**Background**

Owners of portable drills and small drill presses need a replacement keyed drill chuck. They change between small and large drills all day and want one chuck for the whole set. It also has to fit the spindles and keys already in their workshops.

**Goals**

- Grip plain round shanks from 1.59 to 12.7 mm (1/16 to 1/2 inch).
- Hold a 12.7 mm drill in steel at 10 N m, with 1 kN of feed.
- Close on the drill by hand, covering the full range in at most 12 turns, then tighten with a key without locking the spindle. The grip must stay when the key is removed.
- Run-out of no more than 0.15 mm on a pin of middle size.
- Worn gripping parts can be renewed in a repair shop.

**Constraints**

- Spindle: 5/8-16 UN, right hand, 17.5 mm long, with a flat shoulder and up to 4 mm of plain neck. Some spindles take an M6 or 1/4 inch left-hand retaining screw, fitted from the front.
- Key: size K32, with a 6.35 mm pilot and a 10-tooth, 20 degree pinion. A strong hand puts 12 N m on it.
- Length from the spindle shoulder: 85 mm at most when closed, 70 mm when open.
- Diameter 55 mm at most; mass 520 g at most.
- Speed up to 3,000 rpm.
- Metal chips, dust, cutting oil and damp storage.
- 8,000 a year, at a works cost of about 25 euros each.

# The design

**From a hand on the key to a grip on the shank**

The shank range fixes the motion: each gripping face has to move (12.7 − 1.59) / 2 = 5.6 mm radially. A collet closes by a millimetre or so, which would mean a box of collets, so I want sliding jaws. Two flat jaws leave a round shank free to shift sideways, and with four, one may not touch. I take three, each a round rod in its own slanted bore. A nut around them pushes all three forward, and the slant closes them.

The slant is the first real choice. At 10 degrees the jaws need 5.56 / tan 10° = 31.5 mm of axial travel. At 15 degrees they need 20.7 mm. With 15 degrees the closed chuck comes to 75.7 mm, and the extra 10.8 mm would take it to 86.5 mm, over the limit of 85. A steeper slant is shorter but wedges less, so I work out the grip.

The ring that the key drives has 25 teeth against the pinion's 10, so 12 N m becomes 30 N m, or about 25 after losses. I assume friction of 0.12 on both the thread, at 14.35 mm radius, and the thrust face, at about 17.2 mm. The thread's lead adds 0.026. The total thrust is then 25 / (0.01435 × 0.146 + 0.0172 × 0.12) = 6.0 kN, or 2.0 kN a jaw along the chuck's axis and 2.1 kN along the rod.

With friction in the bore and on the shank, a jaw at 15 degrees presses with 2.0 / (tan 21.8° + 0.12) = 3.8 kN. Three of them hold 3 × 3,800 × 0.12 × 0.00635 = 8.7 N m on a 12.7 mm shank. At 20 degrees the same sum gives 7.3 N m. I stay at 15. The last part of the 10 N m has to come from the jaws biting, so each gripping land gets a lengthwise vee, 0.12 mm deep, that leaves two ridges.

A ball race under the nut would nearly double the thrust. It would also nearly double the load on the jaws' teeth, and it adds hardened rings and balls to a 25 euro chuck. In use the whole chuck turns as one, so the thrust face slides only while someone opens or closes it, and 3,000 rpm doesn't matter to it. I take a plain, greased face. It keeps about 215 mm² of contact between the jaw bores, so 6.0 kN plus 1 kN of feed gives 33 MPa; a test has to show that it doesn't gall.

The thread has a pitch of 2.4 mm along the rod, which is 2.32 mm along the axis. The shank range takes 20.7 / 2.32 = 9 turns; a 1.5 mm pitch would take 14 and miss the limit of 12. The lead angle is 1.5 degrees against a friction angle of 6.8, so the nut holds when the key comes out. The flank that pushes the jaws is square to the axis, so it doesn't try to burst the nut.

**A nut that can't pass the nose**

The nut sits in a groove of the body, 8 mm wide and 24 mm across at its floor, which breaks into the three jaw bores. The nose in front is 32.9 mm across and the flange behind is 40.85, while the nut's bore is 25.6 mm at its small end. The nut must therefore be in two halves. Sawing a finished ring would lose a kerf: 0.3 mm at each joint takes 0.3 mm off the width across the joint, far more than the 0.07 mm press fit that is to hold it. I have the ring cracked instead, so that the broken faces key together with nothing lost. Trials must show that hardened 42CrMo4 breaks that cleanly.

The gear ring presses over the two halves and closes them into one nut. The key's torque passes through this fit alone, so the rim is held to 37.07 mm ± 0.012 in a 37 mm bore. I estimate that it slips at 44 N m at the loosest limits, against the 25 it sees; that is still to be tested.

The outside could be one piece with the gear. But the teeth must be hard, and hardening a long sleeve with 1.15 mm of wall under its flutes invites distortion. A short hardened ring and a separate sleeve of ready-tempered tube avoid that. The sleeve is 45.5 mm across. Filling the allowed 55 mm would give the hand more to hold, but adds 0.785 × (55² − 45.5²) × 31.4 mm³ of steel, some 185 g, and breaks the mass limit.

The key's pilot enters one of three blind holes of 6.45 mm in the nose, placed between the jaw bores. Since the pilot pushes against the body, the spindle needs no lock.

**Three jaws on one spiral**

A single-start thread reaches each jaw a third of a turn later than the last. With identical jaws the tips would stand unevenly. I shift the teeth by a third of a pitch from jaw to jaw, which makes three different pieces. The first tooth behind the shoulder is whole, small or missing, and tells them apart.

The jaws are 9.85 mm in diameter, finished from ground 10 mm rod, and run in 9.9 mm bores. Three teeth of each bear at both ends of the shank range. I estimate 100 to 140 MPa of bending at their roots, and about 410 if one tooth takes everything. The jaws are 16MnCr5, with a hard case for grip and wear over a tough core.

**Making 8,000 a year**

Nearly every working face is ground or cut to a close fit, so a forged or cast blank would still need almost all the machining, plus its tooling. At this volume I cut everything from bar, rod and tube.

The body is C45, cheap and easily induction hardened only where the ring and nut turn on it: the nose and the thrust face. The mount stays soft. Its thread is cut first and the jaw bores are drilled from that mount, in the solid blank, because the finished bores break out through groove and barrel and a drill would wander there. The gear ring is also C45, turned, milled, hardened and ground. The nut is 42CrMo4, turned and thread milled as a ring, hardened, ground and then cracked. The sleeve is 42CrMo4 tube, turned, fluted, bored to size by grinding and polished.

There are no bought parts. The key and retaining screw belong to the user; a 6.8 mm hole through the body passes the screw.

Assembly runs in one order. Grease the body and slide in the three jaws from the rear until the tips are level. Lay the nut halves into the groove from both sides. Press the gear ring on over the nose, then the sleeve from the rear up to the ring's shoulder. Last, screw the chuck onto a true spindle and grind the three lands together to a 6.35 mm bore. That takes out the errors of bores, thread and jaws at once, which no affordable tolerance on single pieces would do.

**Check against the brief**

- Shanks: met. The jaws close to 0.6 mm and open to 13.
- 10 N m and 1 kN feed: to be tested. Friction alone gives 8.7 N m at full hand force, without feed. With it, the shank pulls with √(1,575² + 1,000²) = 1,870 N against 1,370 N of friction. The ridges must supply the rest; if they can't, the nut needs the ball race.
- Turns: met, 9 over the shank range and 10 from stop to stop.
- Tightening without a spindle lock: met by the pilot holes. The mesh with real K32 keys is to be tested, and the strength of the ring's teeth at 12 N m is still to be worked out.
- Grip without the key: met on lead angle, 1.5 degrees against 6.8.
- Run-out: to be tested; I aim for 0.10 mm.
- Renewal: to be tested. Sleeve and ring press off, and jaws and nut are changed as a set, but the new lands must then be ground in place again to keep the run-out. For that a repair shop needs a true 5/8-16 arbor and a small internal grinder; a trial must show that it can keep the run-out with them.
- Spindle and screw: met. The full thread ends 20 mm deep, behind a 4 mm counterbore.
- Length: met, 75.7 mm closed against 85, and 61.6 open against 70.
- Diameter: met, 45.5 mm against 55. Mass: met, 460 g against 520.
- 3,000 rpm: to be tested.
- Chips and damp: to be tested. The sleeve covers nut and jaw tails and the steel is oiled, but there are no seals and the jaw bores are open at the rear. If chips jam them, they need a cover.
- Cost: not costed; quotes must be compared with the 25 euros before release. The plain thrust face, C45 and ready-tempered tube serve it.

Some weak spots remain. When shut, the uncut back of each jaw is guided by only 61.6 − 56.7 = 4.9 mm of the nose, so small drills get the least support; the pressure there at 3.8 kN has to be worked out. The thrust flange is only 0.9 mm thick outside each jaw bore at its rear edge, and needs a stress sum before release. And three different jaws have to be kept in order.

design.py (build123d, millimetres) builds the pieces and their assembly, and ends with product, the parts list, where each made piece names the folder of its shop programs. Its other words: bodies: what moves as one, the first standing still; joins: how the copies of a body hold; joints: a tree, each at 0 in the pose drawn; stops: copies that meet at the end of a range; couples: gears, screws, belts and cables; order: each copy with the way it comes from, and how far; show: about six seconds of the product at work; stands: false if it is held, hung or bolted down; mounted: what a wall, door or bench holds; part_of: the larger machine; yearly: how many are made in a year; spec: the ratings, loads, sizes and flows of such a product; turn: leaves its place by turning; tolerances: datums, sizes and fits that matter, by piece.

FILE: design.py
"""Keyed three-jaw drill chuck, 1/16 to 1/2 inch, for a 5/8-16 spindle.

The sleeve, gear ring and split nut turn as one, and the nut's conical thread drives the jaws along slanted bores.
All pieces but the jaws are built about z, which points to the nose, with z = 0 at the spindle seat.
"""
from math import atan, cos, degrees, pi, radians, tan

from build123d import *


# Fits
NUT_PRESS = 0.07  # nut in gear ring, which carries the key's torque
SLEEVE_PRESS = 0.04  # gear ring in sleeve; the nut swells the ring's skirt by 0.05 more
JAW_PLAY = 0.05
NOSE_PLAY = 0.1
TAIL_PLAY = 0.15
END_PLAY = 0.2  # nut in its groove
EDGE = 0.3
CORNER = 0.5  # radius of the inside corners of body and gear ring
LEAD_IN = 0.8  # length of the 15 degree chamfers of the press fits

# Body
BODY_L = 61.6
GEAR_BORE = 33
NOSE_D = GEAR_BORE - NOSE_PLAY
NOSE_CHAMFER = 4.6
GROOVE_Z, GROOVE_W, GROOVE_D = 25.5, 8, 24
BARREL_D, BARREL_Z = 36.5, 11.5
SLEEVE_BORE = 41
FLANGE_D, FLANGE_Z = SLEEVE_BORE - TAIL_PLAY, 6.5
THRUST_Z = GROOVE_Z - 2.5  # back of the hardened middle flange, which takes the nut's thrust and encloses the jaw bores
SEAT_D = 25
MOUNT_D, MOUNT_PITCH = 15.875, 25.4 / 16  # 5/8-16 UN-2B spindle thread
REGISTER_D, REGISTER_L = 16.1, 4  # counterbore for the plain neck of a 5/8-16 spindle
MOUNT_L, MOUNT_DRILL, MOUNT_DRILL_L = 20, 14.3, 23  # full thread for a spindle 11/16 inch long
SCREW_HOLE = 6.8  # for the drill's M6 or 1/4 inch left-hand retaining screw
BIT_BORE, BIT_FLOOR = 13.5, 28
DRILL_POINT = 118
KEY_HOLE, KEY_MOUTH = 6.45, 7.3  # reamed 0.254 inch for the 1/4 inch pilot of a K32 chuck key
KEY_Z = BODY_L - 14.2
KEY_DEPTH = 6.5
POCKET_D, POCKET_Z, POCKET_DEPTH = 8, 34, 2.5  # grease pockets, which take off the thin lip over each jaw bore

# Jaws, run shut
JAWS = 3
JAW_BORE = 9.9  # for jaws that are finished from ground 10 mm rod
JAW_D = JAW_BORE - JAW_PLAY
SLANT = 15
TAPER = tan(radians(SLANT))
TIP_Z = BODY_L + 14.1
TIP_OFFSET = 0.25  # from the chuck's axis to the rod's, at the tips
LAND = 0.3  # from the chuck's axis to the gripping land
BITE_D = 6.35  # the lands are ground to this bore in the assembled chuck, true to the mount within 0.1 of run-out
BITE_GROOVE = 0.12  # depth of the vee that parts each land into two ridges
FACETS = 360 / JAWS

# Split nut: one ring, finished whole and then cracked in two at its notches
NUT_D = 37
NUT_Z0, NUT_Z1 = GROOVE_Z + END_PLAY / 2, GROOVE_Z + GROOVE_W - END_PLAY / 2
NUT_BORE = 25.6  # at the small end
NUT_MOUTH = 1  # 45 degree chamfer that takes off the thread's thin end
NOTCH, NOTCH_D = 1, 4  # a vee across the thrust face and a round in the rim, so that the cracks' edges don't scrape

# Conical right-hand buttress thread: the flank that closes the jaws is square to the axis, the other lies at 45 degrees
JAW_PITCH = 2.4  # along the rod
PITCH = JAW_PITCH * cos(radians(SLANT))
THREAD_DEPTH, THREAD_ROOT, ROOT_ROUND = 0.95, 0.4, 0.15  # on nut and jaws alike
ROOT_PLAY = 0.15
BACKLASH = THREAD_DEPTH + 2 * THREAD_ROOT + ROOT_PLAY - PITCH * (1 - TAPER)
NUT_TURNS = round(GROOVE_W / PITCH) + 2  # turns of thread, with the run-out at both faces
TOOTH_ARC = 12.5  # root radius across the jaws' teeth, under the nut's smallest
TOOTH_H = THREAD_DEPTH + PITCH * TAPER  # from a root to the crest behind it
JAW_TEETH = 12
LEAD_ANGLE = degrees(atan(PITCH / (pi * (NUT_BORE + GROOVE_W * TAPER + THREAD_DEPTH))))
TURNS = 10  # of the sleeve, from shut to 13 open
SHOULDER_Z = NUT_Z1 + TURNS * PITCH + JAW_D / 2 * tan(radians(LEAD_ANGLE))  # all three shoulders stop on the nut
TAIL_Z = SHOULDER_Z - JAW_TEETH * PITCH - 2 * THREAD_ROOT  # the last gap runs out at the tail

# Gear ring, for the 10-tooth, 20 degree pinion of a K32 key, which is a standard accessory
GEAR_D, GEAR_TEETH = 44, 25
ROOT_ANGLE = 26.5  # the root cone has its apex on the key's axis
FACE_ANGLE = 22
TIP_D, TOOTH_TIP_Z, BAND_Z = 43.2, 40, 38.2
TIP_ROUND = 1.5
GAP_FLANK = [(0.75, 0), (1.3, 1.5), (2.1, 3.3)]  # half width and height over the root, along a curved flank
SEAM_Z, SEAM_EDGE = 33.6, 0.15
SKIRT_Z = 26
FLARE = 0.5  # of the running bore, as room for the open jaws' shoulders
RELIEF, RELIEF_L = 0.2, 0.8  # undercuts at the ends of the ground seats

# Sleeve
SLEEVE_D, SLEEVE_Z = 45.5, 2.2
SLEEVE_TAPER_L = 3  # at both ends
RECESS_D, RECESS_Z0, RECESS_Z1, RECESS_RAMP = 42.6, SLEEVE_Z + SLEEVE_TAPER_L, GROOVE_Z, 0.8  # room for the jaws' tails
FLUTES, FLUTE_FLOOR, FLUTE_DEPTH, FLUTE_ROUND = 18, 2, 0.3, 0.5


def rod_r(z):
    """How far a jaw's axis lies from the chuck's at z."""
    return TIP_OFFSET + (TIP_Z - z) * TAPER


def nut_r(z):
    """Radius of the nut's conical bore at z."""
    return NUT_BORE / 2 + (NUT_Z1 - z) * TAPER


def on_rod(z):
    """The place at z on the first jaw's axis, looking along it to the tip."""
    return Location((rod_r(z), 0, z), (0, -SLANT, 0))


def jaw_seat(n):
    """Each jaw's tail and teeth lie a third of a pitch ahead of the last one's."""
    return on_rod(TAIL_Z + n * PITCH / JAWS)


def jaw_gaps(n):
    """Pitches from jaw n's shoulder to each of its gaps. The first tooth, whole, small or none, tells the jaws apart."""
    return [0] + [k + 1 - n / JAWS for k in range(JAW_TEETH)]


def first_gap(n):
    """Centre of the arc of the gap at jaw n's shoulder, square to the nut's helix, in the jaw's frame."""
    centre = (nut_r(SHOULDER_Z - BACKLASH / 2) - ROOT_PLAY - TOOTH_ARC, 0, SHOULDER_Z)
    return jaw_seat(n).inverse() * Location(centre, (LEAD_ANGLE, 0, 0))


def thread_z(angle):
    """Height of the nut's square flank at that angle, on the last turn behind the nut."""
    return NUT_Z0 - (NUT_Z0 - SHOULDER_Z + BACKLASH / 2 - PITCH * angle / 360) % PITCH


def tip_z(r):
    """Height of the gear's face cone at radius r."""
    return TOOTH_TIP_Z + (TIP_D / 2 - r) * tan(radians(FACE_ANGLE))


def sleeve_outline():
    """(r, z) along the sleeve's outside, which the flutes follow."""
    return [(GEAR_D / 2, SLEEVE_Z), (SLEEVE_D / 2, SLEEVE_Z + SLEEVE_TAPER_L), (SLEEVE_D / 2, SEAM_Z - SLEEVE_TAPER_L), (GEAR_D / 2, SEAM_Z)]


def make_body():
    flange, mount, register = FLANGE_D / 2, MOUNT_D / 2, REGISTER_D / 2
    back_cone = (flange - SEAT_D / 2) * TAPER  # square to the jaw bores
    point = 1 / tan(radians(DRILL_POINT / 2))
    with BuildPart() as body:
        with BuildSketch(Plane.XZ) as section:
            Polygon(
                (register + EDGE, 0), (SEAT_D / 2, 0), (flange, back_cone), (flange, FLANGE_Z),
                (BARREL_D / 2, BARREL_Z), (BARREL_D / 2, THRUST_Z), (flange, THRUST_Z),
                (flange, GROOVE_Z - EDGE), (flange - EDGE, GROOVE_Z), (GROOVE_D / 2, GROOVE_Z),
                (GROOVE_D / 2, GROOVE_Z + GROOVE_W), (NOSE_D / 2, GROOVE_Z + GROOVE_W),
                (NOSE_D / 2, BODY_L - NOSE_CHAMFER), (NOSE_D / 2 - NOSE_CHAMFER, BODY_L),
                (BIT_BORE / 2, BODY_L), (BIT_BORE / 2, BIT_FLOOR), (SCREW_HOLE / 2, BIT_FLOOR),
                (SCREW_HOLE / 2, MOUNT_DRILL_L + (MOUNT_DRILL - SCREW_HOLE) / 2 * point),
                (MOUNT_DRILL / 2, MOUNT_DRILL_L), (MOUNT_DRILL / 2, MOUNT_L),
                (mount, MOUNT_L), (mount, REGISTER_L), (register, REGISTER_L), (register, EDGE), align=None)
            corners = [(BARREL_D / 2, THRUST_Z), (GROOVE_D / 2, GROOVE_Z), (GROOVE_D / 2, GROOVE_Z + GROOVE_W)]
            fillet([section.vertices().sort_by_distance(at)[0] for at in corners], CORNER)
        revolve(axis=Axis.Z)
        # Jaw bores, right through, and a pocket over each
        with PolarLocations(0, JAWS), Locations(on_rod(BODY_L / 2)):
            Cylinder(JAW_BORE / 2, BODY_L + JAW_BORE, mode=Mode.SUBTRACT)
        with PolarLocations(NOSE_D / 2, JAWS), Locations(Location((0, 0, POCKET_Z), (0, 90, 0))):
            Hole(POCKET_D / 2, POCKET_DEPTH)
        # Blind key holes between them
        with PolarLocations(NOSE_D / 2, JAWS, FACETS / 2), Locations(Location((0, 0, KEY_Z), (0, 90, 0))):
            CounterSinkHole(KEY_HOLE / 2, KEY_MOUTH / 2, KEY_DEPTH, 90)
    return body.part


def make_jaw(n):
    """Jaw n, along its own rod from the tail."""
    chuck = jaw_seat(n).inverse()
    rod_l = (TIP_Z - TAIL_Z) / cos(radians(SLANT)) + JAW_D * TAPER
    spread, far = tan(radians(FACETS / 2)), 2 * JAW_BORE
    with BuildPart() as jaw:
        Cylinder(JAW_D / 2, rod_l, align=(Align.CENTER, Align.CENTER, Align.MIN))
        chamfer(jaw.edges().sort_by(Axis.Z)[0], EDGE)
        # Two facets, the hollow land with its two ridges, and the tip
        with BuildSketch(Plane(chuck * Pos(Z=TIP_Z))):
            Polygon((0, 0), (far, -far * spread), (far, far * spread), align=None)
            with Locations((LAND - BITE_D / 2, 0)):
                Circle(BITE_D / 2, mode=Mode.SUBTRACT)
            RegularPolygon(LAND + BITE_GROOVE, 4, mode=Mode.SUBTRACT)
        extrude(amount=-BODY_L, mode=Mode.INTERSECT)
        # Teeth on the back: one gap and the crest behind it, at each pitch
        with BuildPart(mode=Mode.PRIVATE) as gap:
            crest = TOOTH_ARC + TOOTH_H
            with BuildSketch(Plane.XZ.rotated((0, 0, -45))) as section:
                Polygon((TOOTH_ARC, 0), (TOOTH_ARC, -THREAD_ROOT), (crest, -THREAD_ROOT - TOOTH_H),
                        (crest, -PITCH - ROOT_ROUND), (far, -PITCH - ROOT_ROUND), (far, 0), align=None)
                fillet(section.vertices().sort_by_distance((TOOTH_ARC, 0))[0], ROOT_ROUND)
            revolve(axis=Axis.Z, revolution_arc=90)
        with Locations(*[Pos(Z=-k * JAW_PITCH) * first_gap(n) for k in jaw_gaps(n)]):
            add(gap.part, mode=Mode.SUBTRACT)
    return jaw.part


def make_nut_half(n):
    """Half n of the nut: the first lies on +x, the second on -x."""
    r, start, mouth = (NUT_D + NUT_PRESS) / 2, 180 * n - 90, NUT_Z0 + NUT_MOUTH / (1 - TAPER)
    with BuildPart() as half:
        with BuildSketch(Plane.XZ.rotated((0, 0, start))):
            Polygon((nut_r(NUT_Z0) + NUT_MOUTH, NUT_Z0), (r, NUT_Z0), (r, NUT_Z1 - LEAD_IN), (r - LEAD_IN * TAPER, NUT_Z1),
                    (nut_r(NUT_Z1), NUT_Z1), (nut_r(mouth), mouth), align=None)
        revolve(axis=Axis.Z, revolution_arc=180)
        # The groove, turn by turn, running a little past both cracks
        past, flank = 20, TOOTH_H + ROOT_PLAY
        for turn in range(NUT_TURNS):
            z = thread_z(start - past) + turn * PITCH
            with BuildLine() as path:
                Helix(JAW_PITCH, PITCH * (180 + 2 * past) / 360, nut_r(z), (0, 0, z), cone_angle=-SLANT)
            with BuildSketch(Plane.XZ.rotated((0, 0, start - past))) as section:
                root = nut_r(z) + THREAD_DEPTH
                Polygon((root - flank, z), (root, z), (root, z + THREAD_ROOT), (root - flank, z + THREAD_ROOT + flank), align=None)
                fillet(section.vertices().sort_by_distance((root, z))[0], ROOT_ROUND)
            sweep(path=path.line.rotate(Axis.Z, start - past), is_frenet=True, mode=Mode.SUBTRACT)
        # Notches
        with PolarLocations(r - NOTCH + NOTCH_D / 2, 2, start):
            Cylinder(NOTCH_D / 2, 2 * BODY_L, mode=Mode.SUBTRACT)
        with BuildSketch(Plane.XZ), Locations((0, NUT_Z0)):
            RegularPolygon(NOTCH, 4)
        extrude(amount=NUT_D, both=True, mode=Mode.SUBTRACT)
    return half.part


def make_gear_ring():
    rim, bore, seat, nut = GEAR_D / 2, GEAR_BORE / 2, (SLEEVE_BORE + SLEEVE_PRESS) / 2, NUT_D / 2
    with BuildPart() as ring:
        with BuildSketch(Plane.XZ) as section:
            Polygon(
                (bore, NUT_Z1 + FLARE / TAPER), (bore + FLARE, NUT_Z1),
                (nut + RELIEF, NUT_Z1), (nut + RELIEF, NUT_Z1 - RELIEF_L), (nut, NUT_Z1 - RELIEF_L - RELIEF / TAPER),
                (nut, SKIRT_Z + LEAD_IN), (nut + LEAD_IN * TAPER, SKIRT_Z), (seat - LEAD_IN * TAPER, SKIRT_Z), (seat, SKIRT_Z + LEAD_IN),
                (seat, SEAM_Z - RELIEF_L - RELIEF / TAPER), (seat - RELIEF, SEAM_Z - RELIEF_L), (seat - RELIEF, SEAM_Z),
                (rim - SEAM_EDGE, SEAM_Z), (rim, SEAM_Z + SEAM_EDGE), (rim, BAND_Z),
                (TIP_D / 2, TOOTH_TIP_Z), (bore, tip_z(bore)), align=None)
            fillet(section.vertices().sort_by(Axis.Y)[-1], TIP_ROUND)
            fillet([section.vertices().sort_by_distance(at)[0] for at in ((nut + RELIEF, NUT_Z1), (seat - RELIEF, SEAM_Z))], CORNER)
        revolve(axis=Axis.Z)
        # Tooth gaps, each one section along the root cone
        with BuildPart(mode=Mode.PRIVATE) as gap:
            with BuildSketch(Plane.YZ.offset(GEAR_D / 3)) as section:
                with BuildLine():
                    right = ThreePointArc(*GAP_FLANK)
                    left = ThreePointArc(*[(-y, h) for y, h in GAP_FLANK])
                    Line(left @ 0, right @ 0)
                    Line(left @ 1, right @ 1)
                make_face()
                fillet(section.vertices().group_by(Axis.Y)[0], CORNER)
            extrude(amount=GEAR_D / 3)
        with PolarLocations(0, GEAR_TEETH), Locations(Location((0, 0, KEY_Z), (0, ROOT_ANGLE, 0))):
            add(gap.part, mode=Mode.SUBTRACT)
    return ring.part


def make_sleeve():
    bore, recess = SLEEVE_BORE / 2, RECESS_D / 2
    with BuildPart() as sleeve:
        with BuildSketch(Plane.XZ):
            Polygon(
                (bore, SLEEVE_Z), *sleeve_outline(), (bore + LEAD_IN * TAPER, SEAM_Z), (bore, SEAM_Z - LEAD_IN),
                (bore, RECESS_Z1 + RECESS_RAMP), (recess, RECESS_Z1),
                (recess, RECESS_Z0), (bore, RECESS_Z0 - RECESS_RAMP), align=None)
        revolve(axis=Axis.Z)
        with BuildPart(mode=Mode.PRIVATE) as flute:
            wide = FLUTE_FLOOR + 2 * FLUTE_ROUND
            for r, z in sleeve_outline():
                with BuildSketch(Plane.XY.offset(z)), Locations((r - FLUTE_DEPTH + wide / 2, 0)):
                    RectangleRounded(wide, wide, FLUTE_ROUND)
            loft(ruled=True)
        with PolarLocations(0, FLUTES):
            add(flute.part, mode=Mode.SUBTRACT)
    return sleeve.part


BODY_TURN, GEAR_TURN, SLEEVE_TURN = -60, -65, -52
LYING = Location((TIP_Z, 0, SLEEVE_D / 2), (0, -90, 0))
CHUCK = LYING * Rot(Z=BODY_TURN)
JAW_PLACES = [CHUCK * Rot(Z=n * FACETS) * jaw_seat(n) for n in range(JAWS)]

if __name__ == "__main__":
    assembly = Compound(children=[
        CHUCK * make_body(),  # Body-1
        JAW_PLACES[0] * make_jaw(0),  # Jaw one-1
        JAW_PLACES[1] * make_jaw(1),  # Jaw two-1
        JAW_PLACES[2] * make_jaw(2),  # Jaw three-1
        CHUCK * make_nut_half(0),  # Nut half A-1
        CHUCK * make_nut_half(1),  # Nut half B-1
        LYING * Rot(Z=GEAR_TURN) * make_gear_ring(),  # Gear ring-1
        LYING * Rot(Z=SLEEVE_TURN) * make_sleeve(),  # Sleeve-1
    ])

JAW_NAMES = ["Jaw one", "Jaw two", "Jaw three"]
JAW_HALVES = [f"Nut half {half}-1" for half in "ABB"]  # the half that each jaw meets at whole turns
JAW_BACK = [-Plane(place).z_dir for place in JAW_PLACES]
FRONT, ACROSS = Plane(CHUCK).z_dir, Plane(CHUCK).x_dir
STROKE = TURNS * JAW_PITCH

product = {
    "name": "Keyed drill chuck, 1/16 to 1/2 inch, 5/8-16 mount",
    "yearly": 8000,
    "pieces": {
        "Body": {"folder": "body", "material": "steel C45", "finish": "steel"},
        **{name: {"folder": name.lower().replace(" ", "_"), "material": "case-hardening steel 16MnCr5", "finish": "steel"} for name in JAW_NAMES},
        "Nut half A": {"folder": "nut_half_a", "material": "alloy steel 42CrMo4", "finish": "steel"},
        "Nut half B": {"folder": "nut_half_b", "material": "alloy steel 42CrMo4", "finish": "steel"},
        "Gear ring": {"folder": "gear_ring", "material": "steel C45", "finish": "steel"},
        "Sleeve": {"folder": "sleeve", "material": "alloy steel 42CrMo4", "finish": "polished steel"},
    },
    "bodies": {
        "body": ["Body-1"],
        "sleeve": ["Gear ring-1", "Nut half A-1", "Nut half B-1", "Sleeve-1"],
        **{name.lower(): [f"{name}-1"] for name in JAW_NAMES},
    },
    "joins": [["Nut half A-1", "Gear ring-1", "press"], ["Nut half B-1", "Gear ring-1", "press"], ["Gear ring-1", "Sleeve-1", "press"]],
    # The nut's rim takes the key's torque by its press fit alone; it is ground and gauged before the ring is cracked
    "tolerances": {f"Nut half {half}": {"features": [{"at": [side * (NUT_D + NUT_PRESS) / 2, 0, GROOVE_Z + GROOVE_W / 2], "size": "js7", "ra": 0.4}]}
                   for half, side in (("A", 1), ("B", -1))},
    "joints": [
        # The thread's lead is far under its friction angle, so it locks itself and keeps the grip
        {"name": "turn", "type": "hinge", "on": "body", "moves": "sleeve", "at": (CHUCK * Pos(Z=NUT_Z1)).position, "axis": FRONT, "range": [0, 360 * TURNS]},
        *[{"name": name.lower(), "type": "slide", "on": "body", "moves": name.lower(), "at": place.position, "axis": back, "range": [0, STROKE]}
          for name, place, back in zip(JAW_NAMES, JAW_PLACES, JAW_BACK)],
    ],
    "couples": [{"follows": name.lower(), "drive": "turn", "ratio": JAW_PITCH / 360, "between": [f"{name}-1", half]}
                for name, half in zip(JAW_NAMES, JAW_HALVES)],
    "stops": [
        *[{"joint": name.lower(), "at": 0, "between": [f"{name}-1", f"{JAW_NAMES[n - 1]}-1"]} for n, name in enumerate(JAW_NAMES)],
        *[{"joint": name.lower(), "at": STROKE, "between": [f"{name}-1", half]} for name, half in zip(JAW_NAMES, JAW_HALVES)],
    ],
    "order": [
        {"put": ["Body-1"]},
        *[{"put": [f"{name}-1"], "from": back, "travel": 80} for name, back in zip(JAW_NAMES, JAW_BACK)],
        {"put": ["Nut half A-1"], "from": ACROSS, "travel": 25},
        {"put": ["Nut half B-1"], "from": -ACROSS, "travel": 25},
        {"put": ["Gear ring-1"], "from": FRONT, "travel": 55},
        {"put": ["Sleeve-1"], "from": -FRONT, "travel": 40},
    ],
    "show": [{"move": {"turn": 360 * TURNS}, "seconds": 3}, {"move": {"turn": 0}, "seconds": 3}],
    "stands": False,
    "mounted": ["Body-1"],
    "part_of": "drill",
    "spec": {
        "size": [TIP_Z, SLEEVE_D, SLEEVE_D],
        "grams": 460,
        "mates": [["Body-1", "5/8-16"], ["Body-1", "K32 chuck key"]],
        "work": [{"drive": "turn", "by": "hand", "out": "jaw one", "travel": STROKE, "newtons": 2100}],
        "loads": [
            {"joint": "turn", "newton_metres": 25},  # a hand's full 12 N m on the key
            {"joint": "jaw one", "newtons": 2100},  # the nut's thrust on each jaw at that torque
            # The drill's feed force of 1000 N, shared by the three lands
            *[{"on": f"{name}-1", "newtons": 1000 / JAWS, "way": -FRONT, "at": (CHUCK * Pos(Z=BODY_L)).position} for name in JAW_NAMES],
        ],
    },
}
